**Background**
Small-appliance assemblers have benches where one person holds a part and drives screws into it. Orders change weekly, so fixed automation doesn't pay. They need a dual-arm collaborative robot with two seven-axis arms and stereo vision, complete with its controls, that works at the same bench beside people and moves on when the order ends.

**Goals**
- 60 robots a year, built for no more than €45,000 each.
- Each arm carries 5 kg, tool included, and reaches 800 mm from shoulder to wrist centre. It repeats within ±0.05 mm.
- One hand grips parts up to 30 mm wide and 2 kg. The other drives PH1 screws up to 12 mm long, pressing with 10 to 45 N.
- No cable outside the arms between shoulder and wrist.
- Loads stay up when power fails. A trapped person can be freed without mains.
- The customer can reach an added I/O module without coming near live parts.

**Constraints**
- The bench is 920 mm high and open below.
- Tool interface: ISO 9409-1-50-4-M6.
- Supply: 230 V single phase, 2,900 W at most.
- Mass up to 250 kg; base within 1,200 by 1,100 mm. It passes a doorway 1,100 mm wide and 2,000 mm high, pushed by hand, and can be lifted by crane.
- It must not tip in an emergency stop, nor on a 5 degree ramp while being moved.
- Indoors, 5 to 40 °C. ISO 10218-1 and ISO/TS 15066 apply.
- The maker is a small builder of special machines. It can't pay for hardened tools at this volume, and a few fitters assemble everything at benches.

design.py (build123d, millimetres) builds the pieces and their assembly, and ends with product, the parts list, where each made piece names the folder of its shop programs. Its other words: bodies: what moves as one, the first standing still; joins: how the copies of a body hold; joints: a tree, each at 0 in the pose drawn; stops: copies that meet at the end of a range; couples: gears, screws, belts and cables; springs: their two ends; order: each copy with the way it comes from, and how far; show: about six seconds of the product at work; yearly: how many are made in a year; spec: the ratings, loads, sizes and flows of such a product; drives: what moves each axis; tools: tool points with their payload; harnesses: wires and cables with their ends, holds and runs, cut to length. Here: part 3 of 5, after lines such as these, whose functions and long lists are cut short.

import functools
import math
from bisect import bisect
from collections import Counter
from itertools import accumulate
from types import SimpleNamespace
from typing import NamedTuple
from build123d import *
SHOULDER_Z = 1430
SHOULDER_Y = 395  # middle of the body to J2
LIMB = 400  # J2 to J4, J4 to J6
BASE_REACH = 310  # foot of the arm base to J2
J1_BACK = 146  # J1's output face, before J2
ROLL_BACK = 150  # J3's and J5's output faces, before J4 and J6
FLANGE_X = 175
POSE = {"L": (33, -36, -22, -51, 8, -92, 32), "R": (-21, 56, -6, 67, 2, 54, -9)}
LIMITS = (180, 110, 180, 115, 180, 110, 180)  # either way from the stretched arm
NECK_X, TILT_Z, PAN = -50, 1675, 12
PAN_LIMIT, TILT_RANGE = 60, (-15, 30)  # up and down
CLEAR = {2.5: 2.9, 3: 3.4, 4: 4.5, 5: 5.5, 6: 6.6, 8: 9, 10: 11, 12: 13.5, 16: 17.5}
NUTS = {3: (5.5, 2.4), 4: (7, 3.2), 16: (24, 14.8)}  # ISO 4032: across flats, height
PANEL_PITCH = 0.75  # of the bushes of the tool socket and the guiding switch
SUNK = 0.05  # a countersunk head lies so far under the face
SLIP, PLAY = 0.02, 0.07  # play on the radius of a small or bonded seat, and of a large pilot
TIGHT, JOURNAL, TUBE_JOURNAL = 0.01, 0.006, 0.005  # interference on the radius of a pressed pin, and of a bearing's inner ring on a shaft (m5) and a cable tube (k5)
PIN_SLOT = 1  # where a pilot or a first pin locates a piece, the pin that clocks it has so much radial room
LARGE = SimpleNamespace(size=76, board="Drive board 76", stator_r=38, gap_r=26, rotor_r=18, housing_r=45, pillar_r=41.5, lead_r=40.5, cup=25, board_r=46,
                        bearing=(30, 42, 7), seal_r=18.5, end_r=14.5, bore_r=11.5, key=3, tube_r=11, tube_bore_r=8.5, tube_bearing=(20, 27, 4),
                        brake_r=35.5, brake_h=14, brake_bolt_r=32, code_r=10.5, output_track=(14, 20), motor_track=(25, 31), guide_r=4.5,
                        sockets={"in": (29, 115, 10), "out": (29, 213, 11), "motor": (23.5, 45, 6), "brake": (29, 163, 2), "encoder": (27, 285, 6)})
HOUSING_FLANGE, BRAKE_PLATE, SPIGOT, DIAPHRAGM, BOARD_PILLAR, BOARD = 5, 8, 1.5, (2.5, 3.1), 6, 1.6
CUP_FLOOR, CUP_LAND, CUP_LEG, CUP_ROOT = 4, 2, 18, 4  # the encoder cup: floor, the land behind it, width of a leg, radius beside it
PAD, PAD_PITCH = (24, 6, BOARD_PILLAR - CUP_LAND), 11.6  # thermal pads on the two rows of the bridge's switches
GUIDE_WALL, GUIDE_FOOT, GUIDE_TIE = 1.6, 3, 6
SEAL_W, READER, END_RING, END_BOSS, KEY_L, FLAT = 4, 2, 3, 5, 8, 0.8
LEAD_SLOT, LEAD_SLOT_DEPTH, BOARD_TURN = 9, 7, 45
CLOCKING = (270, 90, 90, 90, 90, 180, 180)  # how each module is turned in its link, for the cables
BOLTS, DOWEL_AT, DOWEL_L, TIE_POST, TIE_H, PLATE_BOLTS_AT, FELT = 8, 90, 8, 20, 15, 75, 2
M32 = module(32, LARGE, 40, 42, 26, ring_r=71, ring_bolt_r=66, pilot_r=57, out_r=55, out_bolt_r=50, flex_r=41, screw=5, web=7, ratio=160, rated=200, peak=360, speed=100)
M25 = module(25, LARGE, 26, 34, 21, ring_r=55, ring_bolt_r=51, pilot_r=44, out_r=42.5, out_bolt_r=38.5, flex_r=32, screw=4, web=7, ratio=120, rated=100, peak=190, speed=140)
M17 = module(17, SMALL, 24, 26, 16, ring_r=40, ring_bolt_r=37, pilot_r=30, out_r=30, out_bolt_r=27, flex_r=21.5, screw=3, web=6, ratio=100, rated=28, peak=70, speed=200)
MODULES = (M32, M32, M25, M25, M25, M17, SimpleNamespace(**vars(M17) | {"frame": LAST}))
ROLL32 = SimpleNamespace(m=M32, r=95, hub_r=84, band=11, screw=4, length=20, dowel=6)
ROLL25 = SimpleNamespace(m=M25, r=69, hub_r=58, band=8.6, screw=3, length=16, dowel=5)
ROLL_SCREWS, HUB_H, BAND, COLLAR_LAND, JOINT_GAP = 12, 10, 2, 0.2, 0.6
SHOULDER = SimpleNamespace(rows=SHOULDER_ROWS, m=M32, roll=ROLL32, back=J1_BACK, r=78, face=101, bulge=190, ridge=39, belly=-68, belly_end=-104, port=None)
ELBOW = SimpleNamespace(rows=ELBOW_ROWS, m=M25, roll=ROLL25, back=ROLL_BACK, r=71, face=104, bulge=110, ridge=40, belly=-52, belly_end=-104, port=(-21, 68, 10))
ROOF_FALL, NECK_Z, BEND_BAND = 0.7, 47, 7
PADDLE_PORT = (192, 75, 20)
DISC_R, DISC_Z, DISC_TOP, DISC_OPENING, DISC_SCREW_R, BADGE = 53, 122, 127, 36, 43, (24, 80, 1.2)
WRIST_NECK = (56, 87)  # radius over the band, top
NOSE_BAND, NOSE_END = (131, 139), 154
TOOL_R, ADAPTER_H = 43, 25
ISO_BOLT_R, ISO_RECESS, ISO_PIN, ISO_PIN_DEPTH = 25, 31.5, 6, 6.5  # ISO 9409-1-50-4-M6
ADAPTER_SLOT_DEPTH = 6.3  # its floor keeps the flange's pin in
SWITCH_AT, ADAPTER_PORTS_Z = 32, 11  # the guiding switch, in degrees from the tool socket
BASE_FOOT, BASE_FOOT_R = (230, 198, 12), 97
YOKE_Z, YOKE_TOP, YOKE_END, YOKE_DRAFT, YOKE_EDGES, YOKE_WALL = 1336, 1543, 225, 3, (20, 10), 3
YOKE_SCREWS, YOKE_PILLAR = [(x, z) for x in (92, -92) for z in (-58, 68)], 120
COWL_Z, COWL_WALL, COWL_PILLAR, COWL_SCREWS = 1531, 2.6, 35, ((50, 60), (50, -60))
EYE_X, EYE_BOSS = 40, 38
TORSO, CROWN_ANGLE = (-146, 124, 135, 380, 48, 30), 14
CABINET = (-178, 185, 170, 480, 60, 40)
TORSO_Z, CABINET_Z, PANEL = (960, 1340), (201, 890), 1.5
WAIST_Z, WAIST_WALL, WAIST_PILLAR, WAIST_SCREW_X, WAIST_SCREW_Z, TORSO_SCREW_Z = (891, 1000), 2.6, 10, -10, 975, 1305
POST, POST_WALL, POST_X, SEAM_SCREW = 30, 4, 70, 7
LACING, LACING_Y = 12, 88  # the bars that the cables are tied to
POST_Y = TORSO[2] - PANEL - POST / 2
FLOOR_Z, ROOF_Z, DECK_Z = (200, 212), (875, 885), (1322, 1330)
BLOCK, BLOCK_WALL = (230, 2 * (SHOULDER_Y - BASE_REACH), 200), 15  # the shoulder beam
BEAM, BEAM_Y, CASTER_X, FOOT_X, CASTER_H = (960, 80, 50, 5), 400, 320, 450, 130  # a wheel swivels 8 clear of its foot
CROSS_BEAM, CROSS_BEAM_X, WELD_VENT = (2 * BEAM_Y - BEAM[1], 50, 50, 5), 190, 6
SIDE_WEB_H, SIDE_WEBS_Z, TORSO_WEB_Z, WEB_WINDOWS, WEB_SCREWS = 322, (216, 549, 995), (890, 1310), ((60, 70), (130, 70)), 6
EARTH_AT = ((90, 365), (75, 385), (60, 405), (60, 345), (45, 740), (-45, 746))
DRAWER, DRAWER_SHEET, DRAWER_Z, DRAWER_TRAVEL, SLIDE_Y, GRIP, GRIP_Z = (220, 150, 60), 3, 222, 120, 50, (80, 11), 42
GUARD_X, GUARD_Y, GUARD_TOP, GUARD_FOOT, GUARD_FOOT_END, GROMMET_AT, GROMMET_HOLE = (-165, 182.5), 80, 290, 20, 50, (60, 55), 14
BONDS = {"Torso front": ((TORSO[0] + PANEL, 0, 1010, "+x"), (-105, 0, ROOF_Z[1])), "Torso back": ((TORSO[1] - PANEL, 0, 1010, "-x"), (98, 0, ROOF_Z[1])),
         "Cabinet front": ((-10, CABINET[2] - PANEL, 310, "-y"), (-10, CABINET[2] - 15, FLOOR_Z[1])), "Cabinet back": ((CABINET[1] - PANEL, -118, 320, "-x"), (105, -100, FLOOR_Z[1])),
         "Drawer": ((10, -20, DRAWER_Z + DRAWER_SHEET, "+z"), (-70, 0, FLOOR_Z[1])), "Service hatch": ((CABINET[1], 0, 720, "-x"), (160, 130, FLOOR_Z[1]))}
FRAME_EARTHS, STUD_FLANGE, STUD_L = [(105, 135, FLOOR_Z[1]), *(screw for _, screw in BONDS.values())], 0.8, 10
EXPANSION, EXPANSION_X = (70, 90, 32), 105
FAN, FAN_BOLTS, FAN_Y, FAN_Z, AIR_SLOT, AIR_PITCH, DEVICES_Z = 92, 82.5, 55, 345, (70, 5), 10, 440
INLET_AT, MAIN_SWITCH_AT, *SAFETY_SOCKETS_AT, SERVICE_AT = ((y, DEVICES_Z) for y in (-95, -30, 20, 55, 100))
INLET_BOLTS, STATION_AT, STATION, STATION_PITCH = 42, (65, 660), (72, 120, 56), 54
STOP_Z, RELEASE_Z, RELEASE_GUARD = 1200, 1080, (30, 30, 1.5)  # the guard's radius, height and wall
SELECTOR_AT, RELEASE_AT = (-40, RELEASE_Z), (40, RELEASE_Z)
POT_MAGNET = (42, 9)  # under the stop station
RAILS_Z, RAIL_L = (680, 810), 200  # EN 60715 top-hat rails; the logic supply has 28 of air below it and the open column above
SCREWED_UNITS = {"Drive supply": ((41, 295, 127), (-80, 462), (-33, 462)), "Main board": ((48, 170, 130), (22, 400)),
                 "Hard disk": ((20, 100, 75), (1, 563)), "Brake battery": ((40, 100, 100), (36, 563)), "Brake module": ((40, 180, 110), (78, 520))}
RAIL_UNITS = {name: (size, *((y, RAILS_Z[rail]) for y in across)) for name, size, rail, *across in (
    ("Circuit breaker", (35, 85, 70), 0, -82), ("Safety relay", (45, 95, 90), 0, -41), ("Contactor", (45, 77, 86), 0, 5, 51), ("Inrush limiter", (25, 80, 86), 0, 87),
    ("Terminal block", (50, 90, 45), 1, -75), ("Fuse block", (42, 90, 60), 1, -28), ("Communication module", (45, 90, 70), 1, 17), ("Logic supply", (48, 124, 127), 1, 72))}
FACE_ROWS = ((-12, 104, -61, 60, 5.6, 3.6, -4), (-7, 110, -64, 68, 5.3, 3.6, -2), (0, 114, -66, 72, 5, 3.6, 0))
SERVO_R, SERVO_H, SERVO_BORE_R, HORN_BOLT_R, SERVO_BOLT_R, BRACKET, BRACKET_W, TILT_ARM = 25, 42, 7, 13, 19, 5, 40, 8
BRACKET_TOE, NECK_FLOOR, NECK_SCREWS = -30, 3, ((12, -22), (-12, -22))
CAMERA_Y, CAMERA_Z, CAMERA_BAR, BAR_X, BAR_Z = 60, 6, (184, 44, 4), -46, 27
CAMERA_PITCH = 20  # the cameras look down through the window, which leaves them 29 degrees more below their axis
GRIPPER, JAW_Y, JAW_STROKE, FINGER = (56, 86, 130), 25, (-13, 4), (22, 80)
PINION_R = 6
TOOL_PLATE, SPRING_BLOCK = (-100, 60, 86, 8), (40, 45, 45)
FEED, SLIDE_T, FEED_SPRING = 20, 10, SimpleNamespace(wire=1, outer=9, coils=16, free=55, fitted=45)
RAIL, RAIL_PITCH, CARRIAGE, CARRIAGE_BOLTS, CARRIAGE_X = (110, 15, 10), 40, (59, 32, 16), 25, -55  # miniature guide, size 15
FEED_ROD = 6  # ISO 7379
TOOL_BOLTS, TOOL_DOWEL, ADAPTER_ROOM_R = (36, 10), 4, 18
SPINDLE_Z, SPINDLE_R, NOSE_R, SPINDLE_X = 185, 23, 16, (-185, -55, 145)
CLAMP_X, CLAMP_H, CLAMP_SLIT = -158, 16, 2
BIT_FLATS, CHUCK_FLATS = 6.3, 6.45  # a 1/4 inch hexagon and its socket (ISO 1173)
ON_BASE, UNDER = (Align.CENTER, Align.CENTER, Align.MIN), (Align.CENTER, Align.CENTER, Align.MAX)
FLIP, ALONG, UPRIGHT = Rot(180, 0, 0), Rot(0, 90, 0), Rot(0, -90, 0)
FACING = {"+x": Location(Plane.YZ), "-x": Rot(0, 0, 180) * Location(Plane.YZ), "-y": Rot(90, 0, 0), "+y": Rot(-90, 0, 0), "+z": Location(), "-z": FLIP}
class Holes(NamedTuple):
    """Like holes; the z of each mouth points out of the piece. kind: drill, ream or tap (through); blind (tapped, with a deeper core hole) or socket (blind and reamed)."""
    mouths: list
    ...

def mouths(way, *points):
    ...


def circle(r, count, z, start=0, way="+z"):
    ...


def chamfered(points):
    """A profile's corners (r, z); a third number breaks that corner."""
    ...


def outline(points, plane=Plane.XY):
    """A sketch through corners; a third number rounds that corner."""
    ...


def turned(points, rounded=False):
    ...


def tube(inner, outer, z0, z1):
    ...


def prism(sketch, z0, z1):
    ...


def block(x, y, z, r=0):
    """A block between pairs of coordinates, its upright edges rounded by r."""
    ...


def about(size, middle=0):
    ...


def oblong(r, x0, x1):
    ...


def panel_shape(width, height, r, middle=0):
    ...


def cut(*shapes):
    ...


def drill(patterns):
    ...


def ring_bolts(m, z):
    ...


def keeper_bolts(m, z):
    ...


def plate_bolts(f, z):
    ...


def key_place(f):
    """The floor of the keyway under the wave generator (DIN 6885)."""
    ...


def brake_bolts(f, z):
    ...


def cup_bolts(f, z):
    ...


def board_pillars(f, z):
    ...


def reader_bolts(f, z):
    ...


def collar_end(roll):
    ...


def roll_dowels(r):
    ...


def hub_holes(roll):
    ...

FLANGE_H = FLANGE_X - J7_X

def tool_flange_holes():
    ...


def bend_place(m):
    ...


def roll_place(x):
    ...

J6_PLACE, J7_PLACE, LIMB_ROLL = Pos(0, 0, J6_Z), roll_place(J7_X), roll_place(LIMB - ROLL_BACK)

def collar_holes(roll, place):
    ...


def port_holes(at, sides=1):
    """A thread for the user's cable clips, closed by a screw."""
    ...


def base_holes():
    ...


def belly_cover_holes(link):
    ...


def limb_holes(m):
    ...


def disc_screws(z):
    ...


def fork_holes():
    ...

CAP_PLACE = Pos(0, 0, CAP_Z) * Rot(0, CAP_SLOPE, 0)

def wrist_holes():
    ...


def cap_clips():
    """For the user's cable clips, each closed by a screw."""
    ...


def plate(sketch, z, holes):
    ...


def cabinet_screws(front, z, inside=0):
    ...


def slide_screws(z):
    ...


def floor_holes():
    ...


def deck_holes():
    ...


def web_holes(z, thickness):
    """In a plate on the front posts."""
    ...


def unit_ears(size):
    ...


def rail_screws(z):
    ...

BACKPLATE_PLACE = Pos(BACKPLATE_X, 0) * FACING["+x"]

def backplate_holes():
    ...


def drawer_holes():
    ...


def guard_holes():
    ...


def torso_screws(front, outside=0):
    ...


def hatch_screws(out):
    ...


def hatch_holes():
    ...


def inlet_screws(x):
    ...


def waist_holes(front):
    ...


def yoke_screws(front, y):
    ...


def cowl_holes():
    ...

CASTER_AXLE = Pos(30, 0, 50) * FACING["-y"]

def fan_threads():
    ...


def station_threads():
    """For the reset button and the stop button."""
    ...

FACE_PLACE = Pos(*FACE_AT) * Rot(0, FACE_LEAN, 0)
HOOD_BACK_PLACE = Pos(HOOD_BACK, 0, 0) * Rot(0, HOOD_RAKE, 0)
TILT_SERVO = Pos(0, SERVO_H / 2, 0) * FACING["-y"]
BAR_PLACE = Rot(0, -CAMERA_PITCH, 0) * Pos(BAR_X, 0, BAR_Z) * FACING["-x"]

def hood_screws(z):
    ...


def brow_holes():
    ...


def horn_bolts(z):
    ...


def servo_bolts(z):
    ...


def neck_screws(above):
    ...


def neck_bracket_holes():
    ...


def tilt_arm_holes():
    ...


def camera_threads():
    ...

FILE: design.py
def camera_places():
    return [Pos(x, CAMERA_Z, CAMERA_BAR[2]) for x in (CAMERA_Y, -CAMERA_Y)]


VISION_PLACE = Pos(-10, 0, CAMERA_BAR[2])


def camera_bar_outline():
    return panel_shape(*CAMERA_BAR[:2], 5)


def camera_bar_holes():
    t, arm = CAMERA_BAR[2], (SERVO_H + TILT_ARM) / 2
    return {"units": Holes([Pos(0, 0, -t) * place * p for place in (*camera_places(), VISION_PLACE) for p in camera_threads().mouths], CLEAR[3], t),
            "arm": Holes(mouths("+z", (arm, 6, t), (arm, -6, t)), CLEAR[3], t), "hood": Holes(hood_screws(t), CLEAR[3], t)}


def make_camera_bar():
    return plate(camera_bar_outline(), (0, CAMERA_BAR[2]), camera_bar_holes())


# ---- bought parts of the head
def make_camera():
    with BuildPart() as part:
        add(block(about(29), about(29), (0, 14), 2))
        Cylinder(7, 26, align=ON_BASE)
        drill([camera_threads()])
    return part.part


def make_vision_board():
    with BuildPart() as part:
        add(block(about(56), about(44), (0, 8), 2))
        add(block(about(30), about(26), (8, 12)))
        drill([camera_threads()])
    return part.part


def make_servo():
    with BuildPart() as part:
        add(turned([(SERVO_BORE_R, 0), (SERVO_R, 0, 1), (SERVO_R, SERVO_H - 2, 1), (17.05, SERVO_H - 2), (17.05, SERVO_H - 5), (19.05, SERVO_H - 5),
                    (19.05, SERVO_H - 9), (SERVO_BORE_R, SERVO_H - 9)]))
        drill([Holes(servo_bolts(0), 3, 7, "tap")])
    return part.part


def make_servo_output():
    with BuildPart() as part:
        add(turned([(SERVO_BORE_R, SERVO_H), (17, SERVO_H), (17, SERVO_H - 5.05), (19, SERVO_H - 5.05), (19, SERVO_H - 8.95), (SERVO_BORE_R, SERVO_H - 8.95)]))
        drill([Holes(horn_bolts(SERVO_H), 3, 7, "tap")])
    return part.part


# ================================================================ tools
def adapter_profile():
    pilot = ISO_RECESS / 2 - SLIP
    return [(ADAPTER_ROOM_R, ADAPTER_H, 0.5), (TOOL_R, ADAPTER_H, 1), (TOOL_R, 0, 1), (pilot, 0), (pilot, -4, 0.5), (11, -4, 0.5), (11, 3, 1), (ADAPTER_ROOM_R, 3)]


def tool_bolts(z, turn=0):
    return [Rot(0, 0, turn) * Pos(x, y, z) for x in about(2 * TOOL_BOLTS[0]) for y in about(2 * TOOL_BOLTS[1])]


def tool_dowels(z):
    return circle(TOOL_BOLTS[0], 2, z, 90)


TOOL_SOCKET, SWITCH_PLACE = (Rot(0, 0, a) * Pos(TOOL_R, 0, ADAPTER_PORTS_Z) * FACING["+x"] for a in (0, SWITCH_AT))


def pin_slot(d, place):
    """Close across the pin, and long toward the axis."""
    return place * oblong(d / 2 + SLIP, *about(PIN_SLOT))


def flange_pin(z):
    return circle(ISO_BOLT_R, 1, z, 180 + SWITCH_AT / 2)


def adapter_slot():
    return pin_slot(ISO_PIN, flange_pin(0)[0])


def adapter_holes():
    turn = SWITCH_AT / 2
    return {"flange": Holes(circle(ISO_BOLT_R, 4, ADAPTER_H, 45 + turn), CLEAR[6], ADAPTER_H, counterbore=(11, 15)),
            "tool": Holes(tool_bolts(ADAPTER_H) + tool_bolts(ADAPTER_H, 90), 5, 8.5, "blind"),
            "dowels": Holes(tool_dowels(ADAPTER_H), TOOL_DOWEL - 2 * TIGHT, 6.5, "socket"),
            "wires": Holes([TOOL_SOCKET, SWITCH_PLACE], 8, TOOL_R - 14), "socket": Holes([TOOL_SOCKET], 10, 10, "blind", fine=PANEL_PITCH),
            "switch": Holes([SWITCH_PLACE], 12, 10, "blind", fine=PANEL_PITCH)}


def make_tool_adapter():
    with BuildPart() as part:
        revolve(outline(chamfered(adapter_profile()), Plane.XZ), Axis.Z)
        extrude(adapter_slot(), ADAPTER_SLOT_DEPTH, dir=UP, mode=Mode.SUBTRACT)
        drill(adapter_holes())
    return part.part


def finger_outline():
    """Along the jaw's travel, and out."""
    return outline([(-10, 0), (10, 0), (10, 8), (-2, 8, 3.5), (-6, FINGER[1]), (-11.8, FINGER[1]), (-11.8, 14)])


def finger_holes():
    return [Holes(mouths("+y", (5.5, 8, FINGER[0] / 4), (5.5, 8, 3 * FINGER[0] / 4)), CLEAR[4], 8)]


def make_finger():
    return plate(finger_outline(), (0, FINGER[0]), finger_holes())


BLOCK_X = FEED + SPRING_BLOCK[0] / 2
ROD_Z = CARRIAGE[2] + SLIDE_T / 2  # above the tool plate
CLAMP_REACH = SPINDLE_Z - ADAPTER_H - TOOL_PLATE[3] - CARRIAGE[2] - SLIDE_T


def rail_bolts(z):
    return mouths("+z", *[(TOOL_PLATE[0] + RAIL[0] / 2 + k * RAIL_PITCH, 0, z) for k in (-1, 0, 1)])


def carriage_bolts(z):
    return mouths("+z", *[(x, y, z) for x in about(CARRIAGE_BOLTS, CARRIAGE_X) for y in about(CARRIAGE_BOLTS)])


def spring_block_bolts(z):
    return mouths("+z", *[(BLOCK_X, y, z) for y in about(28)])


def tool_plate_outline():
    x0, x1, width, _ = TOOL_PLATE
    return outline([(x0, -width / 2 + 20, 8), (x0 + 60, -width / 2, 8), (x1, -width / 2, 8), (x1, width / 2, 8), (x0 + 60, width / 2, 8), (x0, width / 2 - 20, 8)])


def tool_plate_holes():
    t = TOOL_PLATE[3]
    return {"adapter": Holes(tool_bolts(t, 90), CLEAR[5], t, counterbore=(10, 3)), "dowels": Holes(tool_dowels(t)[:1], TOOL_DOWEL, t, "ream"),
            "rail": Holes(rail_bolts(t), 3, t, "tap"), "spring block": Holes(spring_block_bolts(t), 5, t, "tap")}


def tool_plate_slot():
    return pin_slot(TOOL_DOWEL, tool_dowels(0)[1])


def make_tool_plate():
    with BuildPart() as part:
        add(plate(tool_plate_outline(), (0, TOOL_PLATE[3]), tool_plate_holes()))
        extrude(tool_plate_slot(), TOOL_PLATE[3], dir=UP, mode=Mode.SUBTRACT)
    return part.part


def spring_block_holes():
    length, _, height = SPRING_BLOCK
    return {"bolts": Holes(spring_block_bolts(height), CLEAR[5], height, counterbore=(10, 12)),
            "spring": Holes(mouths("-x", (FEED, 0, ROD_Z)), CLEAR[FEED_ROD], length, counterbore=(FEED_SPRING.outer + 1, FEED_SPRING.fitted - FEED))}


def make_spring_block():
    """Seats the spring, and stops the slide both ways: by its end, and by the head of its rod."""
    with BuildPart() as part:
        with Locations((BLOCK_X, 0)):
            Box(*SPRING_BLOCK, align=ON_BASE)
        drill(spring_block_holes())
    return part.part


def feed_slide_outline():
    length = CLAMP_H / 2 + 2 - CLAMP_X
    return Pos(-length / 2, 0) * panel_shape(length, SPRING_BLOCK[1], 2)


def feed_slide_holes():
    return {"carriage": Holes(carriage_bolts(SLIDE_T), CLEAR[3], SLIDE_T, counterbore=(6, 2)), "rod": Holes(mouths("+x", (0, 0, SLIDE_T / 2)), 5, 11, "blind"),
            "clamp": Holes(mouths("+z", (CLAMP_X, 12, SLIDE_T), (CLAMP_X, -12, SLIDE_T)), CLEAR[6], SLIDE_T)}


def make_feed_slide():
    return plate(feed_slide_outline(), (0, SLIDE_T), feed_slide_holes())


def make_feed_spring():
    with BuildPart() as part:
        with BuildSketch():
            Circle(FEED_SPRING.outer / 2)
            Circle(FEED_SPRING.outer / 2 - FEED_SPRING.wire, mode=Mode.SUBTRACT)
        extrude(amount=FEED_SPRING.fitted)
    return part.part


def clamp_outline():
    return outline([(-CLAMP_REACH, -22), (NOSE_R + 20, -22, 6), (NOSE_R + 20, 22, 6), (-CLAMP_REACH, 22)])


def clamp_holes():
    z = CLAMP_H / 2
    return {"plate": Holes(mouths("-x", (-CLAMP_REACH, 12, z), (-CLAMP_REACH, -12, z)), 6, 12, "blind"), "spindle": Holes([Pos(0, 0, CLAMP_H)], 2 * NOSE_R, CLAMP_H, "ream"),
            "pinch": Holes(mouths("+y", (NOSE_R + 8, 22, z)), CLEAR[5], 21), "thread": Holes(mouths("-y", (NOSE_R + 8, -22, z)), 5, 21, "tap")}


def make_spindle_clamp():
    with BuildPart() as part:
        add(plate(clamp_outline(), (0, CLAMP_H), clamp_holes()))
        cut(block((0, 50), about(CLAMP_SLIT), (0, CLAMP_H)))
    return part.part


# ---- bought parts of the tools
def make_gripper():
    width, length, height = GRIPPER
    with BuildPart() as part:
        Cylinder(TOOL_R, 5, align=ON_BASE)
        add(block(about(width), about(length), (5, height), 8))
        for side in (1, -1):
            ends = (side * (JAW_Y - 10 + JAW_STROKE[0]), side * (JAW_Y + 10 + JAW_STROKE[1]))
            cut(block(about(30.1), ends, (height - 10, height - 4.9)), block(about(24.1), ends, (height - 10, height)))
        cut(block(about(2 * PINION_R + 13), about(length - 8), (height - 18.5, height - 9.9)), make_pinion(0.05))
        drill([Holes(tool_bolts(5), CLEAR[5], 5), Holes(tool_dowels(5), TOOL_DOWEL, 5), Holes([GRIPPER_SOCKET], 8, 8, "tap")])
    return part.part


GRIPPER_SOCKET = Pos(0, GRIPPER[1] / 2, 14) * FACING["+y"]


def make_pinion(play=0):
    top = GRIPPER[2] - 10
    return turned([(0, top), (PINION_R, top), (PINION_R, top - 8.4), (4 + play, top - 8.4), (4 + play, top - 30 - play), (0, top - 30 - play)])


def jaw_threads():
    return Holes(mouths("+z", *[(x, 5.5, 4) for x in about(FINGER[0] / 2)]), 4, 10, "tap")


def make_jaw():
    with BuildPart() as part:
        add(block(about(30), about(20), (-10, -5)))
        add(block(about(24), about(20), (-10, 4)))
        add(block((PINION_R + 0.05, PINION_R + 6), (-JAW_Y - 12, 10), (-18, -10)))  # its rack
        drill([jaw_threads()])
    return part.part


def rail_section(play=0):
    half, top = RAIL[1] / 2 + play, RAIL[2] + play
    side = [(half, 0), (half, 5.5), (half - 1.2, 6.7), (half, 7.9), (half, top)]
    return outline(side + [(-y, z) for y, z in reversed(side)], Plane.YZ.offset(TOOL_PLATE[0]))


def rail_holes():
    return Holes(rail_bolts(RAIL[2]), 3.5, RAIL[2], counterbore=(6, 4.5))


def make_feed_rail():
    with BuildPart() as part:
        extrude(rail_section(), RAIL[0], dir=BEHIND)
        drill([rail_holes()])
    return part.part


def carriage_threads():
    return Holes(carriage_bolts(CARRIAGE[2]), 3, 5, "tap")


def make_feed_carriage():
    with BuildPart() as part:
        add(block(about(CARRIAGE[0], CARRIAGE_X), about(CARRIAGE[1]), (4, CARRIAGE[2]), 1))
        extrude(rail_section(0.05), RAIL[0], dir=BEHIND, mode=Mode.SUBTRACT)
        drill([carriage_threads()])
    return part.part


def make_feed_rod():
    r, length = FEED_ROD / 2, FEED + SPRING_BLOCK[0]
    with BuildPart() as part:
        add(turned([(0, -9.5), (2.5, -9.5, 0.5), (2.5, 0), (r, 0), (r, length), (5, length), (5, length + 4.5, 0.5), (0, length + 4.5)]))
        with BuildSketch(Plane.XY.offset(length + 4.5)):
            RegularPolygon(1.5, 6, major_radius=False)
        extrude(amount=-2.5, mode=Mode.SUBTRACT)
    return part.part


def make_spindle():
    """With the seam and the screws of its end cap."""
    tip, step, top = SPINDLE_X
    with BuildPart() as part:
        add(turned([(3.05, tip), (11, tip, 1), (11, tip + 10), (NOSE_R, tip + 10, 1), (NOSE_R, step), (SPINDLE_R, step, 3), (SPINDLE_R, top, 4), (4, top), (4, top - 8), (0, top - 8),
                    (0, tip + 20.05), (5.05, tip + 20.05), (5.05, tip + 14.95), (3.05, tip + 14.95)]))
        cut(tube(SPINDLE_R - 0.6, SPINDLE_R + 1, *about(0.8, top - 24)))
        drill([Holes(circle(SPINDLE_R, 6, top - 15, 30, "+x"), 4.5, 1.5)])
    return part.part


def bit_shank(z0, z1, flats=BIT_FLATS):
    with BuildSketch() as sketch:
        RegularPolygon(flats / 2, 6, major_radius=False)
    return prism(sketch.sketch, z0, z1)


def make_chuck():
    tip = SPINDLE_X[0]
    return turned([(0, tip - 22), (5.5, tip - 22, 0.8), (5.5, tip - 1), (3, tip - 1), (3, tip + 15), (5, tip + 15), (5, tip + 20), (0, tip + 20)]) - bit_shank(tip - 22, tip - 7, CHUCK_FLATS)


def make_chuck_magnet():
    return tube(0, 3, SPINDLE_X[0] - 10, SPINDLE_X[0] - 7)

def make_bit():
    """A cross point, ISO 8764 PH1. The chuck's magnet holds it, and the screw on it."""
    end = SPINDLE_X[0] - 60
    with BuildPart() as part:
        add(turned([(0, end), (0.6, end), (2.25, end + 3.3), (2.25, end + 27), (3, end + 30), (0, end + 30)]))
        add(bit_shank(end + 30, end + 50))
        with PolarLocations(0, 4):
            cut(block((0.4, 3), (0.4, 3), (end, end + 7)))
    return part.part


def make_cable_bung():
    """It holds the tool's lead in the flange, and keeps dust out of the wrist."""
    return turned([(1.6, END_BOSS + 0.5), (11, END_BOSS + 0.5, 0.5), (11, FLANGE_H - 6), (1.6, FLANGE_H - 6)])


def make_tool_socket():
    """M8, four pins (IEC 61076-2-104)."""
    return turned([(0, -8), (5, -8), (5, 0), (7, 0), (7, 10, 0.5), (4, 10), (4, 2), (0, 2)])


def make_tool_plug():
    return turned([(0, -7), (4, -7), (4, 0), (6, 0), (6, 10), (5, 11), (5, 24), (3.5, 34), (0, 34)])


# ================================================================ places and order of assembly
PLACES, BODIES, JOINS, JOINTS, COUPLES, DRIVES, STOPS, SPRINGS, TOOLS, HARNESSES = {}, {"frame": []}, [], [], [], [], [], [], [], []
FASTENERS, STUDS = {}, {}
KINDS = {"ISO4762": "Cap screw", "ISO7380": "Button screw", "ISO10642": "Countersunk screw", "TAPPING": "Tapping screw", "ISO2338": "Dowel"}
UP, DOWN, AHEAD, BEHIND = (0, 0, 1), (0, 0, -1), (-1, 0, 0), (1, 0, 0)


def point(frame, x=0, y=0, z=0):
    return [round(v, 4) for v in (frame * Pos(x, y, z)).position]


def direction(frame, way=UP):
    return [round(v, 7) for v in (frame * Pos(*way)).position - frame.position]


class Stage:
    """Steps of the assembly, with places and ways given in one frame."""

    def __init__(self, body, frame=Location(), steps=None):
        self.body, self.frame, self.steps = body, frame, [] if steps is None else steps

    def on(self, body=None, at=Location(), frame=None):
        """The same steps, for another body or frame."""
        return Stage(body or self.body, (self.frame if frame is None else frame) * at, self.steps)

    def aside(self, body=None):
        return Stage(body or self.body, self.frame)

    def copy(self, name, at=Location(), body=None):
        PLACES.setdefault(name, []).append(self.frame * at)
        BODIES.setdefault(body or self.body, []).append(copy := f"{name}-{len(PLACES[name])}")
        return copy

    def step(self, copies, way=UP, travel=60):
        self.steps.append({"put": copies, "from": direction(self.frame, way), "travel": travel})
        return copies

    def put(self, name, at=Location(), way=UP, travel=60, body=None, **joins):
        copy, = self.step([self.copy(name, at, body)], way, travel)
        JOINS.extend([copy, other, how] for how, others in joins.items() for other in ([others] if isinstance(others, str) else others))
        return copy

    def each(self, name, places, travel=20):
        """Copies that come in along their own z; those with one direction share a step."""
        ways, copies = {}, [self.copy(name, p) for p in places]
        for copy, p in zip(copies, places):
            ways.setdefault(tuple(direction(p)), []).append(copy)
        for way, some in ways.items():
            self.step(some, way, travel)
        return copies

    def screws(self, standard, seats, black=False, travel=2):
        if isinstance(seats, Holes):
            seats = [p * Pos(0, 0, -seats.counterbore[1] if seats.counterbore else -SUNK * bool(seats.sink)) for p in seats.mouths]
        kind, size = standard.split()
        name = f"{KINDS[kind]} {size}" + " black" * black
        FASTENERS[name] = {"bought": standard, **({"finish": "blackened steel"} if black else {})}
        return self.each(name, seats, float(size.split("x")[1]) + travel)

    def take(self, group, name, way=UP, travel=150):
        self.steps.append({"group": name, "steps": group.steps})
        self.step(["@" + name], way, travel)


def hinge(name, on, moves, frame, **more):
    JOINTS.append({"name": name, "type": "hinge", "on": on, "moves": moves, "at": point(frame), "axis": direction(frame), **more})


def build_module(m, joint, stage, turning, output, sense):
    """Builds a module aside and screws it into its link. stage stands on the housing; turning is the frame of the output."""
    f, size, rotor, z = m.frame, m.size, joint + " rotor", lambda height: Pos(0, 0, height)
    unit, front = stage.aside(), m.back + 2 - f.bearing[2]

    def bearing(group, name, at, body, way, travel):
        return group.step([unit.copy(f"{name} {f.size} outer", at), unit.copy(f"{name} {f.size} inner", at, body)], way, travel)

    housing = unit.put(f"Motor housing {size}")
    stator = unit.put(f"Stator {size}", z(m.stator), DOWN, glue=housing)
    unit.put(f"Shaft seal {f.size}", z(m.seal), DOWN, press=housing)
    # Both bearings are pressed onto the shaft by their inner rings; the front one then passes the stator and slips into its seat.
    runner = unit.aside(rotor)
    shaft = runner.put(f"Motor shaft {size}")
    magnets = runner.put(f"Rotor {size}", z(m.stator), DOWN, 90, glue=shaft)
    first = bearing(runner, "Shaft bearing", z(front), rotor, UP, 60)
    second = bearing(runner, "Shaft bearing", z(m.shoulder - f.bearing[2]), rotor, DOWN, 40)
    unit.take(runner, rotor, DOWN, 100)
    back = unit.put(f"Brake plate {f.size}", z(m.rear), DOWN)
    unit.screws("ISO4762 M3x12", plate_bolts(f, m.brake + SPIGOT))
    brake, _ = unit.step([unit.copy(f"Brake {f.size}", z(m.brake)), unit.copy(f"Brake disc {f.size}", z(m.brake), rotor)], DOWN)
    unit.screws(f"ISO4762 M3x{f.brake_h + 6}", brake_bolts(f, m.brake - f.brake_h))
    # Code rings, end ring and wave generator are set with medium retaining compound, and come off with a puller.
    unit.put(f"Motor code ring {f.size}", z(m.shaft_end), DOWN, 30, rotor, glue=shaft)
    unit.put(f"Key {f.size}", key_place(f), BEHIND, 10, rotor, glue=shaft)
    out = unit.on(output, frame=turning)
    _, spline, wave = unit.step([unit.copy(f"Flexspline {size}"), out.copy(f"Circular spline {size}"), unit.copy(f"Wave generator {size}", body=rotor)])
    unit.screws(f"ISO4762 M{m.keeper}x{m.ring_h + 4}", keeper_bolts(m, m.front))
    liner = out.aside()
    pipe = liner.put(f"Cable tube {size}")
    ring = liner.put(f"End ring {size}", glue=pipe)
    liner.put(f"Felt ring {f.size}", way=DOWN, travel=130, glue=ring)
    unit.take(liner, joint + " tube")
    out.put(f"Output code ring {f.size}", z(m.shaft_end), DOWN, 30, glue=pipe)
    third = bearing(unit, "Tube bearing", z(m.cup - f.tube_bearing[2]), output, DOWN, 30)
    rear = unit.aside()
    cup = rear.put(f"Encoder cup {f.size}", z(m.cup))
    reader = rear.put(f"Encoder reader {f.size}", z(m.cup))
    rear.screws("ISO4762 M2.5x6", reader_bolts(f, m.cup + READER))
    unit.take(rear, joint + " encoder", DOWN, 35)
    unit.screws(f"ISO4762 M3x{f.cup + 10}", cup_bolts(f, m.cup - CUP_FLOOR))
    unit.each(f"Pillar M3x{BOARD_PILLAR}", board_pillars(f, m.cup - CUP_FLOOR))
    if f is LARGE:
        r, angle, _ = f.sockets["motor"]
        for row in about(PAD_PITCH, r):
            unit.put("Thermal pad", Rot(0, 0, angle) * Pos(row, 0, m.board), DOWN, 10, glue=cup)
    board = unit.put(f.board, z(m.board - BOARD) * Rot(0, 0, -BOARD_TURN), DOWN)
    unit.screws("ISO4762 M3x5", board_pillars(f, m.board - BOARD)[1:])
    guide = unit.put(f"Cable guide {f.size}", z(m.board - BOARD), DOWN, 25)
    last, = unit.screws("ISO4762 M3x8", board_pillars(f, m.board - BOARD - GUIDE_FOOT)[:1])
    JOINS.extend([[first[0], housing, "glue"], [first[1], shaft, "press"], [second[0], back, "glue"], [second[1], shaft, "press"], [third[1], pipe, "press"],
                  [ring, spline, "glue"], [wave, shaft, "glue"]])
    stage.take(unit, joint + " module", UP, 170)
    fitted = stage.screws(f"ISO4762 M{m.screw}x{m.ring_h + 14}", ring_bolts(m, m.front))[-1]

    hinge(rotor, stage.body, rotor, stage.frame * z(m.stator))
    COUPLES.append({"follows": rotor, "drive": joint, "ratio": sense * (m.ratio + 1), "between": [wave, spline], "unit": True})
    DRIVES.append({"joint": joint, "by": [stator, magnets], "rated": m.rated, "peak": m.peak, "speed": m.speed, "brake": True})
    return SimpleNamespace(m=m, joint=joint, frame=stage.frame, board=board, motor=stator, brake=brake, encoder=reader, guide=guide, last=last, fitted=fitted)


def pin_seat(m, output=Location()):
    return [output * p for p in circle(m.out_bolt_r, 1, DOWEL_L / 2, DOWEL_AT, "-z")]


def put_pinned(stage, name, m, output=Location(), way=UP, travel=60):
    """A piece for a reducer's output. Its pin is pressed in on the bench, over an anvil, so that no force passes the crossed roller bearing."""
    bench = stage.aside()
    copy = bench.put(name)
    JOINS.append([*bench.screws(f"ISO2338 {m.screw}x{DOWEL_L}", pin_seat(m, output)), copy, "press"])
    stage.take(bench, "pinned " + copy.lower(), way, travel)
    return copy


def link_frames(side):
    way = {"L": -1, "R": 1}[side]
    frames = [Pos(0, way * SHOULDER_Y, SHOULDER_Z) * Rot(0, 0, 90 * way)]
    for k, angle in enumerate(POSE[side]):
        frames.append(frames[-1] * Pos(LIMB * (k in (2, 4)), 0, 0) * (Rot(0, 0, angle) if k % 2 else Rot(angle, 0, 0)))
    return frames


def build_arm(side, robot):
    frames = link_frames(side)
    names = ["frame", *(f"{side} {link}" for link in ("shoulder", "upper arm", "elbow", "forearm", "fork", "wrist", "flange"))]
    links = [robot.on(name, frame=frame) for name, frame in zip(names, frames)]
    # each joint's module frame in the link before it and in the link after it
    before = [roll_place(-J1_BACK), bend_place(M32), LIMB_ROLL, bend_place(M25), LIMB_ROLL, J6_PLACE, J7_PLACE]
    after = [roll_place(-J1_BACK), bend_place(M32), roll_place(-ROLL_BACK), bend_place(M25), roll_place(-ROLL_BACK), J6_PLACE, J7_PLACE]
    arm = SimpleNamespace(side=side, frames=frames, modules=[], posts=[], castings=[])
    for k, (limit, angle) in enumerate(zip(LIMITS, POSE[side])):
        hinge(f"{side} J{k + 1}", names[k], names[k + 1], frames[k] * before[k] * Pos(0, 0, MODULES[k].front), range=[-limit - angle, limit - angle])

    def drive(k):
        ends = [links[k].on(at=before[k]), links[k + 1].on(at=after[k])]
        sense = -1 if k == 5 else 1  # J6's motor rides in the wrist
        housing, output = ends[::sense]
        arm.modules.append(build_module(MODULES[k], f"{side} J{k + 1}", housing.on(at=Rot(0, 0, CLOCKING[k])), output.frame, output.body, sense))

    def roll_on(k, roll, link, band, post, pinned=False):
        out, holes = links[k + 1].on(at=after[k]), hub_holes(roll)
        hub = put_pinned(out, f"Output hub {roll.m.size}", roll.m)
        out.screws(f"ISO4762 M{roll.m.screw}x16", holes["bolts"])
        arm.posts += out.each("Tie post", holes[post].mouths)
        arm.castings.append(put_pinned(links[k + 1], link, MODULES[k + 1], before[k + 1], BEHIND) if pinned else links[k + 1].put(link, way=BEHIND))
        dowels = out.each(f"Pull dowel {roll.dowel}", roll_dowels(roll.r - BAND - 0.3))
        JOINS.extend([dowel, piece, "press"] for dowel in dowels for piece in (hub, arm.castings[-1]))  # the hole's floor and the band shut them in
        out.screws(f"ISO10642 M{roll.screw}x{roll.length}", collar_holes(roll, Location())["collar"])
        wrap(out, band, Pos(0, 0, collar_end(roll)))

    def wrap(stage, band, at):
        """The band is slit, laid round and stuck down; it peels off for service."""
        copy = stage.copy("Band " + band, at)
        stage.steps.append({"put": [copy], "in_place": "opened"})
        JOINS.append([copy, arm.castings[-1], "glue"])

    def bend_on(k, link, band):
        m, holes = MODULES[k], limb_holes(MODULES[k])
        links[k].put("Band " + band, Pos(0, 0, NECK_Z - BEND_BAND), travel=40, glue=arm.castings[-1])
        put_pinned(links[k + 1], link, m, after[k], travel=25)
        links[k + 1].screws(f"ISO4762 M{m.screw}x16", holes["bolts"])
        arm.posts += links[k + 1].each("Tie post", holes["post"].mouths)

    base = robot.on(frame=frames[0] * Pos(-BASE_REACH, 0, 0) * FACING["+x"])
    base.put("Arm base")
    base.screws("ISO4762 M8x25", base_holes()["bolts"])
    base.each(f"Pillar M4x{YOKE_PILLAR}", base_holes()["yoke"].mouths)
    drive(0)
    roll_on(0, ROLL32, "Shoulder", "J1", "down")
    drive(1)
    bend_on(1, "Upper arm", "J2")
    drive(2)
    roll_on(2, ROLL25, "Elbow", "J3 J5", "down")
    drive(3)
    bend_on(3, "Forearm", "J4")
    drive(4)
    roll_on(4, ROLL25, "Wrist fork", "J3 J5", "up", pinned=True)

    fitted, links[6] = links[6], links[6].aside()
    wrist, holes = links[6], wrist_holes()
    housing = wrist.put("Wrist housing")
    wrist.put("Band J7", roll_place(NOSE_BAND[0]), BEHIND)
    wrist.put("Nose ring", ALONG, BEHIND, glue=housing)
    drive(6)
    drive(5)
    arm.wrist_done = wrist.put("Band J6", Pos(0, 0, WRIST_NECK[1] - BEND_BAND), glue=housing)
    fitted.take(wrist, side + " wrist", DOWN, 25)
    links[5].screws("ISO4762 M3x12", fork_holes()["bolts"])
    arm.posts += links[5].each("Tie post", fork_holes()["post"].mouths)
    arm.modules.sort(key=lambda unit: unit.joint)

    out = links[7].on(at=J7_PLACE)
    arm.tool = links[7].on(at=roll_place(FLANGE_X) * Rot(0, 0, 180 - SWITCH_AT / 2))
    bench = out.aside()
    flange = bench.put("Tool flange")  # its pilot on the reducer is too close for a round pin
    JOINS.append([*bench.each("Diamond pin", pin_seat(M17)), flange, "press"])
    out.take(bench, side + " pinned flange", UP, 60)
    out.screws("ISO4762 M3x12", tool_flange_holes()["bolts"])
    arm.bung = out.put("Cable bung", travel=20, press=flange)
    TOOLS.append({"on": flange, "at": point(arm.tool.frame), "payload_kg": 5})
    arm.tool.screws(f"ISO2338 {ISO_PIN}x12", flange_pin(-6))  # slips in (H7/h8); the hole's floor and the adapter shut it in
    bench = arm.tool.aside()
    arm.adapter = bench.put("Tool adapter")
    JOINS.extend([dowel, arm.adapter, "press"] for dowel in bench.screws(f"ISO2338 {TOOL_DOWEL}x10", tool_dowels(ADAPTER_H - 6)))
    arm.tool.take(bench, side + " pinned adapter", UP, 60)
    arm.tool.screws("ISO4762 M6x20", adapter_holes()["flange"])
    arm.socket, = arm.tool.each("Tool socket", [TOOL_SOCKET])
    arm.switch, = arm.tool.each("Guiding switch", [SWITCH_PLACE])
    arm.plug, = arm.tool.each("Tool plug", [TOOL_SOCKET * Pos(0, 0, 10)])

    for k, link, name in ((1, SHOULDER, "Shoulder cover"), (3, ELBOW, "Elbow cover")):
        links[k].put(name, way=DOWN, travel=45)
        links[k].screws("ISO4762 M3x10", belly_cover_holes(link), travel=50)
        links[k + 1].put("Limb cover", travel=30)
        links[k + 1].screws("TAPPING 2.9x13", limb_holes(link.m)["lid"], travel=180)
        links[k + 1].screws("ISO7380 M4x6", port_holes(PADDLE_PORT), black=True)
    links[3].screws("ISO7380 M4x6", port_holes(ELBOW.port, 2), black=True)
    links[5].put("Fork cover", travel=20)
    links[5].screws("ISO7380 M3x8", disc_screws(DISC_TOP - 2), black=True)
    fitted.put("Wrist cap", way=direction(CAP_PLACE, DOWN), travel=40)
    for seats in (holes["cap"], cap_clips()):
        fitted.screws("TAPPING 2.9x13", seats, black=True)
    return arm


def build_gripper(tool):
    body = tool.on(at=Pos(0, 0, ADAPTER_H))
    jaws = [body.on(f"jaw {k + 1}", Rot(0, 0, 180 * k) * Pos(0, JAW_Y, GRIPPER[2])) for k in (0, 1)]
    case, pinion, *sliders = body.step([body.copy("Gripper"), body.copy("Gripper pinion", body="grip"), *(jaw.copy("Gripper jaw") for jaw in jaws)])
    body.screws("ISO4762 M5x12", tool_bolts(5), travel=GRIPPER[2])
    body.each("Tool plug", [GRIPPER_SOCKET])
    for jaw, slider in zip(jaws, sliders):
        finger = jaw.on(at=Pos(-FINGER[0] / 2, 0, 4) * FACING["+x"])
        finger.put("Finger", way=(0, 1, 0))
        finger.screws("ISO4762 M4x16", finger_holes()[0])
        JOINTS.append({"name": jaw.body, "type": "slide", "on": tool.body, "moves": jaw.body, "at": point(jaw.frame), "axis": direction(jaw.frame, (0, 1, 0)), "range": list(JAW_STROKE)})
        STOPS.extend({"joint": jaw.body, "at": at, "between": [slider, case]} for at in JAW_STROKE)
        COUPLES.append({"follows": jaw.body, "drive": "grip", "ratio": math.radians(PINION_R), "between": [slider, pinion], "unit": True})
    hinge("grip", tool.body, "grip", body.frame * Pos(0, 0, GRIPPER[2] - 30), range=[math.degrees(at / PINION_R) for at in JAW_STROKE])
    DRIVES.append({"joint": "grip", "by": [case, pinion], "rated": 1.2, "peak": 1.7, "speed": 480, "brake": True})


def build_screwdriver(tool):
    back = tool.on(at=Pos(0, 0, ADAPTER_H))
    bed = back.on(at=Pos(0, 0, TOOL_PLATE[3]))
    back.put("Tool plate")
    back.screws("ISO4762 M5x12", tool_plate_holes()["adapter"])
    bed.put("Feed rail")
    bed.screws("ISO4762 M3x12", rail_holes())
    bed.put("Feed carriage", way=AHEAD, travel=80, body="feed")
    slide = bed.on("feed", Pos(0, 0, CARRIAGE[2]))
    bracket = slide.aside()
    runner = bracket.put("Feed slide")
    clamp_at = Pos(CLAMP_X + CLAMP_H / 2, 0, SLIDE_T + CLAMP_REACH) * UPRIGHT
    clamp = bracket.put("Spindle clamp", clamp_at)
    bracket.screws("ISO4762 M6x20", [p * Pos(0, 0, -SLIDE_T) * FLIP for p in feed_slide_holes()["clamp"].mouths])
    slide.take(bracket, "spindle bracket", UP, 30)
    slide.screws("ISO4762 M3x12", feed_slide_holes()["carriage"])
    axis, head = Pos(0, 0, ROD_Z) * ALONG, bed.aside()
    stop = head.put("Spring block")
    spring = head.put("Feed spring", axis, AHEAD)
    bed.take(head, "spring block", BEHIND)
    bed.screws("ISO4762 M5x40", spring_block_holes()["bolts"])
    rod = bed.put("Feed rod", axis, BEHIND, 80, "feed")
    spindle = tool.on("feed", Pos(0, 0, SPINDLE_Z) * ALONG)
    case, chuck = spindle.step([spindle.copy("Spindle"), spindle.copy("Spindle chuck", body="bit")], UP, 130)
    slide.screws("ISO4762 M5x40", clamp_holes()["pinch"].at(clamp_at))
    magnet = spindle.put("Chuck magnet", way=DOWN, travel=20, body="bit", glue=chuck)
    spindle.put("Spindle bit", way=DOWN, travel=20, body="bit", magnet=magnet)
    spindle.each("Tool plug", [Pos(0, 0, SPINDLE_X[2])])
    JOINS.append([case, clamp, "clamp"])
    JOINTS.append({"name": "feed", "type": "slide", "on": tool.body, "moves": "feed", "at": point(bed.frame, CARRIAGE_X, 0, RAIL[2]), "axis": direction(bed.frame, BEHIND), "range": [0, FEED]})
    STOPS.extend({"joint": "feed", "at": at, "between": [copy, stop]} for at, copy in ((0, rod), (FEED, runner)))
    SPRINGS.append({"copy": spring, "from": ["feed", point(bed.frame * axis)], "to": [tool.body, point(bed.frame * axis, z=FEED_SPRING.fitted)]})
    hinge("bit", "feed", "bit", spindle.frame * Pos(0, 0, SPINDLE_X[0] + 10))
    DRIVES.append({"joint": "bit", "by": [case, chuck], "rated": 1.2, "peak": 2, "speed": 4800})


def earth_stud(stage, panel_name):
    *at, facing = BONDS[panel_name][0]
    stud = stage.on(frame=Pos(*at) * FACING[facing])
    STUDS[panel_name] = stud.put("Weld stud", travel=20, weld=panel_name + "-1")
    for z in (STUD_FLANGE, STUD_FLANGE + NUTS[4][1]):
        stud.put("Nut M4", Pos(0, 0, z), travel=20)


def build_body(robot):
    seat = robot.put("Seat plate")
    crossing = [robot.put("Cross beam", Pos(x, 0, CASTER_H + BEAM[2] / 2) * Rot(0, 0, 90), DOWN, weld=seat) for x in (CROSS_BEAM_X, -CROSS_BEAM_X)]
    beams = [robot.on(at=Pos(0, y, CASTER_H + BEAM[2] / 2)) for y in (BEAM_Y, -BEAM_Y)]
    tubes = [beam.put("Beam", way=DOWN, weld=crossing) for beam in beams]  # MIG fillets, as on the frame
    for beam, copy in zip(beams, tubes):
        floor = beam.on(at=Pos(0, 0, -CASTER_H - BEAM[2] / 2))
        for way, facing in ((1, "+x"), (-1, "-x")):
            beam.put("Thread block", Pos(0, 0, BEAM[3] - BEAM[2] / 2) * Rot(0, 0, 90 - 90 * way), (way, 0, 0), 190, weld=copy)  # across its outer end
            beam.put("Beam plug", Pos(way * BEAM[0] / 2, 0) * FACING[facing], (way, 0, 0), press=copy)
            caster = floor.on(at=Pos(way * CASTER_X, 0) * Rot(0, 0, 90 + 90 * way))
            swivel, wheel = (f"{name} {len(PLACES['Beam plug'])}" for name in ("swivel", "wheel"))
            caster.step([caster.copy("Caster"), caster.copy("Caster fork", body=swivel), caster.copy("Caster wheel", CASTER_AXLE, wheel)], DOWN)
            hinge(swivel, "frame", swivel, caster.frame * Pos(0, 0, CASTER_H - 10))
            hinge(wheel, swivel, wheel, caster.frame * CASTER_AXLE)
            foot = floor.on(at=Pos(way * FOOT_X, 0) * Rot(0, 0, 90 - 90 * way)).aside()
            foot.put("Foot pad", way=DOWN, glue=foot.put("Levelling foot"))
            foot.put("Nut M16", Pos(0, 0, CASTER_H - NUTS[16][1]))
            floor.take(foot, f"foot {len(PLACES['Beam plug'])}", DOWN, 50)

    frame = robot.aside()
    floor = frame.put("Floor plate")
    posts = [frame.put(name, Pos(x, y), weld=floor) for y in (POST_Y, -POST_Y) for name, x in (("Front post", -POST_X), ("Rear post", POST_X))]
    frame.put("Roof plate", travel=460, weld=posts)
    for y, pair in ((POST_Y, posts[:2]), (-POST_Y, posts[2:])):
        frame.put("Side rail", Pos(0, y, WAIST_SCREW_Z), (0, y / POST_Y, 0), weld=pair)
        for z in SIDE_WEBS_Z:
            frame.on(at=Rot(0, 0, 180 * (y < 0))).put("Side web", Pos(0, POST_Y - 10, z) * Rot(0, 0, 180) * FACING["-y"], (0, 1, 0), weld=pair)
    bars = [frame.put("Lacing bar", Pos(POST_X, y), weld=floor) for y in (LACING_Y, -LACING_Y)]
    frame.put("Deck plate", weld=posts + bars)
    frame.put("Back web", Pos(POST_X + POST / 2, 0) * FACING["+x"], BEHIND, weld=posts[1::2])
    robot.take(frame, "cabinet frame")
    robot.screws("ISO4762 M10x30", floor_holes()["seat"])
    robot.put("Shoulder beam", Pos(0, 0, SHOULDER_Z))
    robot.screws("ISO4762 M10x20", deck_holes()["block"])

    inside = robot.on(at=BACKPLATE_PLACE)
    units = inside.aside()
    units.put("Mounting plate")
    units.each("Top-hat rail", [Pos(0, z) for z in RAILS_Z])
    units.screws("ISO7380 M4x6", rail_screws(1), black=True)
    for y, z, name in sorted((y, z, name) for name, (_, *places) in RAIL_UNITS.items() for y, z in places):
        units.put(name, Pos(y, z), BEHIND, RAIL_L + 20, clamp=f"Top-hat rail-{RAILS_Z.index(z) + 1}")
    for name, (size, *places) in SCREWED_UNITS.items():
        units.each(name, [Pos(*at) for at in places], 160)
        units.screws("ISO7380 M4x6", [Pos(*at) * ear for at in places for ear in unit_ears(size)], black=True)
    units.each("Earth stud", [Pos(*at) for at in EARTH_AT])
    for at in FRAME_EARTHS:
        robot.put("Earth stud", Pos(*at), travel=20)

    for y in (SLIDE_Y, -SLIDE_Y):
        robot.step([robot.copy("Slide rail", Pos(0, y, FLOOR_Z[1])), robot.copy("Slide runner", Pos(0, y, FLOOR_Z[1]), "drawer")], UP, 20)
    robot.screws("ISO7380 M4x8", slide_screws(FLOOR_Z[1] + 2), black=True)
    drawer = robot.on("drawer", Pos(0, 0, DRAWER_Z))
    tray, module_at = drawer.aside(), Pos(EXPANSION_X, 0, DRAWER_SHEET) * Rot(0, 0, 90)
    tray.put("Drawer")
    earth_stud(tray, "Drawer")
    tray.put("Expansion module", module_at)
    tray.screws("ISO7380 M4x10", [module_at * ear for ear in unit_ears(EXPANSION)], black=True)
    tray.each("Nut M4", [p * Pos(0, 0, -DRAWER_SHEET) * FLIP for p in drawer_holes()["module"].mouths])
    drawer.take(tray, "drawer", BEHIND, 240)
    drawer.screws("ISO7380 M4x8", drawer_holes()["slides"], black=True, travel=DRAWER[2] + 10)
    JOINTS.append({"name": "drawer", "type": "slide", "on": "frame", "moves": "drawer", "at": [10, SLIDE_Y, FLOOR_Z[1] + 4], "axis": [1, 0, 0], "range": [0, DRAWER_TRAVEL],
                   "holds_by": "hand"})  # the slides' own detent keeps it shut
    STOPS.extend({"joint": "drawer", "at": at, "between": ["Slide runner-1", "Slide rail-1"]} for at in (0, DRAWER_TRAVEL))
    guard = robot.put("Drawer guard", way=AHEAD, travel=370)
    robot.screws("ISO7380 M4x8", guard_holes()[0], black=True)
    robot.put("Grommet", Pos(*GROMMET_AT, GUARD_TOP), travel=20, snap=guard)
    inside.take(units, "cabinet units", DOWN, 200)
    inside.screws("ISO7380 M5x10", backplate_holes()["posts"])


NECK_PLACE = Pos(NECK_X, 0, SHOULDER_Z + BLOCK[2] / 2)
HEAD_PLACE = Pos(NECK_X, 0, TILT_Z) * Rot(0, 0, PAN)


def build_head(robot):
    top = robot.on(at=Pos(0, 0, SHOULDER_Z + BLOCK[2] / 2))
    neck, head = robot.on("neck", HEAD_PLACE), robot.on("head", HEAD_PLACE)
    pan = robot.step([robot.copy("Head servo", NECK_PLACE), robot.copy("Head servo output", NECK_PLACE * Rot(0, 0, PAN), "neck")])
    robot.screws("ISO4762 M3x20", [NECK_PLACE * p for p in servo_bolts(-BLOCK_WALL)])
    top.each(f"Pillar M4x{COWL_PILLAR}", [Pos(*at) for at in COWL_SCREWS])
    robot.put("Cowl")
    robot.screws("ISO7380 M4x8", cowl_holes()[0], black=True)
    top.put("Eye boss", Pos(EYE_X, 0))
    top.put("Hoist ring", Pos(EYE_X, 0, EYE_BOSS))
    neck.put("Neck bracket")
    neck.screws("ISO4762 M3x10", neck_bracket_holes()["horn"])
    neck.put("Neck", travel=140)
    neck.screws("ISO4762 M3x8", neck_screws(NECK_FLOOR))
    tilt = neck.step([neck.copy("Head servo", TILT_SERVO), head.copy("Head servo output", TILT_SERVO)], AHEAD, 70)
    neck.screws("ISO4762 M3x10", neck_bracket_holes()["servo"])
    arm = head.on(at=TILT_SERVO * Pos(0, 0, SERVO_H) * Rot(0, 0, CAMERA_PITCH))
    arm.put("Tilt arm", way=direction(Rot(0, 0, -2 * CAMERA_PITCH), AHEAD))
    arm.screws("ISO4762 M3x12", tilt_arm_holes()["horn"])
    face, bar, holes = head.on(at=FACE_PLACE), head.on(at=BAR_PLACE), camera_bar_holes()
    hood = face.put("Hood", way=direction(HOOD_BACK_PLACE, AHEAD), travel=70)
    eyes = bar.aside()
    eyes.put("Camera bar")
    eyes.each("Camera", camera_places())
    eyes.put("Vision board", VISION_PLACE)
    eyes.screws("ISO4762 M3x8", holes["units"])
    face.take(eyes, "cameras", AHEAD, 70)
    bar.screws("ISO4762 M3x10", holes["arm"])
    bar.screws("TAPPING 2.9x13", holes["hood"])
    shell = face.put("Face plate", way=AHEAD, snap=hood)
    face.screws("TAPPING 2.9x13", brow_holes(), black=True)
    face.put("Window", Pos(FACE_ROWS[0][0], 0, 0) * FACING["+x"], AHEAD, glue=shell)
    hinge("pan", "frame", "neck", NECK_PLACE * Pos(0, 0, SERVO_H - 5), range=[-PAN_LIMIT - PAN, PAN_LIMIT - PAN])
    hinge("tilt", "neck", "head", HEAD_PLACE * TILT_SERVO * Pos(0, 0, SERVO_H - 5), range=list(TILT_RANGE))
    DRIVES.extend({"joint": joint, "by": by, "rated": 2, "peak": 8, "speed": 120, "brake": True} for joint, by in (("pan", pan), ("tilt", tilt)))


BACK_PLACE = Pos(CABINET[1], 0) * FACING["+x"]


def close_body(robot):
    back, door = robot.aside(), robot.aside()
    back.put("Torso back")
    shell = door.put("Cabinet back")
    JOINS.extend([nut, shell, "press"] for nut in door.each("Clinch nut M4", [BACK_PLACE * p * FLIP for p in hatch_screws(-PANEL)]))
    earth_stud(back, "Torso back")
    earth_stud(door, "Cabinet back")
    devices = [(back, TORSO, (0, STOP_Z), "Stop button", "Stop contacts"), (back, TORSO, SELECTOR_AT, "Axis selector", "Selector contacts"),
               (back, TORSO, RELEASE_AT, "Release switch", "Release contacts"), (door, CABINET, MAIN_SWITCH_AT, "Main switch", "Main switch contacts"),
               (door, CABINET, SERVICE_AT, "Service socket", "Service socket nut"), *((door, CABINET, at, "Safety socket", "Safety socket nut") for at in SAFETY_SOCKETS_AT)]
    back.put("Release guard", Pos(TORSO[1], *RELEASE_AT) * FACING["+x"], BEHIND)
    for stage, sizes, at, outer, inner in devices:
        stage.put(outer, Pos(sizes[1] + RELEASE_GUARD[2] * (at == RELEASE_AT), *at) * FACING["+x"], BEHIND)
        stage.put(inner, Pos(sizes[1] - PANEL, *at) * FACING["+x"], AHEAD)
    door.put("Mains inlet", Pos(CABINET[1], *INLET_AT) * FACING["+x"], BEHIND)
    door.screws("ISO7380 M3x8", inlet_screws(CABINET[1] + 3), black=True)
    door.each("Nut M3", [p * FLIP for p in inlet_screws(CABINET[1] - PANEL)])
    for y in (FAN_Y, -FAN_Y):
        fan = door.on(at=Pos(CABINET[1] - PANEL, y, FAN_Z) * FACING["+x"])
        fan.put("Fan", way=DOWN)
        fan.screws("ISO7380 M4x10", fan_threads().at(Pos(0, 0, PANEL)), black=True)
    web = robot.on(at=BACKPLATE_PLACE)
    web.put("Front web", way=DOWN)
    web.screws("ISO7380 M5x10", web_holes(TORSO_WEB_Z, PANEL))
    for name, travel in (("Torso front", 240), ("Cabinet front", 320)):
        shell = robot.aside()
        shell.put(name)
        earth_stud(shell, name)
        robot.take(shell, name.lower(), AHEAD, travel)
    robot.take(back, "torso back", BEHIND, 100)
    robot.take(door, "cabinet back", BEHIND, 100)
    for front, name, way in ((True, "front", AHEAD), (False, "back", BEHIND)):
        robot.screws("ISO7380 M4x8", torso_screws(front)["top"] + cabinet_screws(front, FLOOR_Z) + cabinet_screws(front, ROOF_Z), black=True)
        robot.each(f"Pillar M4x{WAIST_PILLAR}", torso_screws(front)["waist"])
        robot.put("Waist " + name, way=way, travel=260)
        robot.screws("ISO7380 M4x8", waist_holes(front), black=True)
        robot.put("Yoke " + name, way=way, travel=170)
        robot.screws("ISO7380 M4x8", yoke_screws(front, BLOCK[1] / 2 + BASE_FOOT[2] + YOKE_PILLAR + YOKE_WALL + 0.4), black=True)
    outside = robot.on(at=BACK_PLACE)
    hatch = outside.aside()
    cover = hatch.put("Service hatch")
    earth_stud(hatch, "Service hatch")
    outside.take(hatch, "service hatch", travel=100)
    outside.screws("ISO7380 M4x8", hatch_holes(), black=True)
    station = outside.on(at=Pos(*STATION_AT, PANEL + POT_MAGNET[1])).aside()
    station.put("Stop station")
    station.put("Pot magnet", way=DOWN, travel=20, magnet=cover)
    for name, at in zip(("Reset button", "Stop button"), station_threads().mouths):
        station.put(name, at)
    outside.take(station, "stop station", travel=60)
    outside.put("Bridging plug", Pos(*SAFETY_SOCKETS_AT[1], 12))


ROBOT = Stage("frame")
build_body(ROBOT)
ARMS = [build_arm(side, ROBOT) for side in "LR"]
build_head(ROBOT)
close_body(ROBOT)
build_gripper(ARMS[0].tool)
build_screwdriver(ARMS[1].tool)

# ================================================================ wiring
# 230 V 12.5 A: mains inlet, main switch, circuit breaker, then the two drive supplies and the logic supply.
#   Earth goes to the mounting plate, on to all three supplies, the common 0 V and the frame, and from there to each steel panel, the hatch and the drawer.
# 48 V 24 A for each arm, which the controller shares out and never exceeds: drive supply, both contactors in series, inrush limiter, brake module with its fuse of 25 A,
#   then on three wires a pole (36 A) from drive board to drive board through the hollow shafts. J5's board fuses the wrist's single pair (12 A) at 10 A,
#   and J7's the tool (5 A) at 3 A. The limiter charges an arm's 1.4 mF through 10 ohms, with 4.8 A at most, and bridges them after seven time constants.
# CAN runs beside the bus, one channel of the communication module for each arm, and ends on J7's board. The tool has an RS-485 line of its own from there.
# 24 V 10.9 A of 15: logic supply, fused terminal block, then computer 1.8, communication module 1.7 (it passes it on with CAN to the drawer),
#   safety relay 0.6 (it passes half on to a scanner), fans 0.3, vision board 0.4 (which gives the cameras 5 V), brake battery 0.3, and the safe rail 5.8.
# The safe rail passes a make contact of each contactor to the fuse block, and feeds the head servos (0.6 A each, fused at 2) and each arm (2.3 A, fused at 4).
#   In an arm it alone feeds brakes, gate drivers, controllers and encoders; J7's board also reads the guiding switch.
#   A brake opens only while its board has the bus as well: a tripped drive supply or a blown fuse closes it.
# Each of three two-channel inputs opens the safety relay: the button on the back, the stop station at the co-worker's hand, and the socket for a scanner or gate.
#   The relay signals the drives to slow down, then drops both contactors: arms and head lose their power, and all brakes close whatever the software does.
#   It closes again only on a reset from the stop station or the gate's socket, and only if the mirror contacts show that both contactors have dropped.
# To free a person, even without mains, the selector is turned from off to an axis, and the guarded release switch is held toward that arm.
#   This puts the arm's safe rail on the battery, and its release wire on 6 to 12 twelfths of it for J1 to J7. That joint alone opens its brake,
#   and its shorted windings keep it under 5 degrees a second. With the release wire dead or broken, no brake opens.
# The devices of the cabinet's back are wired on the bench, and their leads are connected through the hatch.
#   Those of the torso's back have plugs, on loops that let the panel stand 200 off.
BUS_AMPS, JOINT_AMPS, TOOL_AMPS = (24, 24, 24, 24, 16.5, 8, 5), 0.33, 1.5  # at 48 V to J1 ... J7; at 24 V for each joint; at 48 V to the tool
TIE_PITCH, MOST_PINS = 120, LARGE.sockets["out"][2]
PLUG_H, LOOP = 18, 9  # a plug on a drive board; the bow of a wire behind it
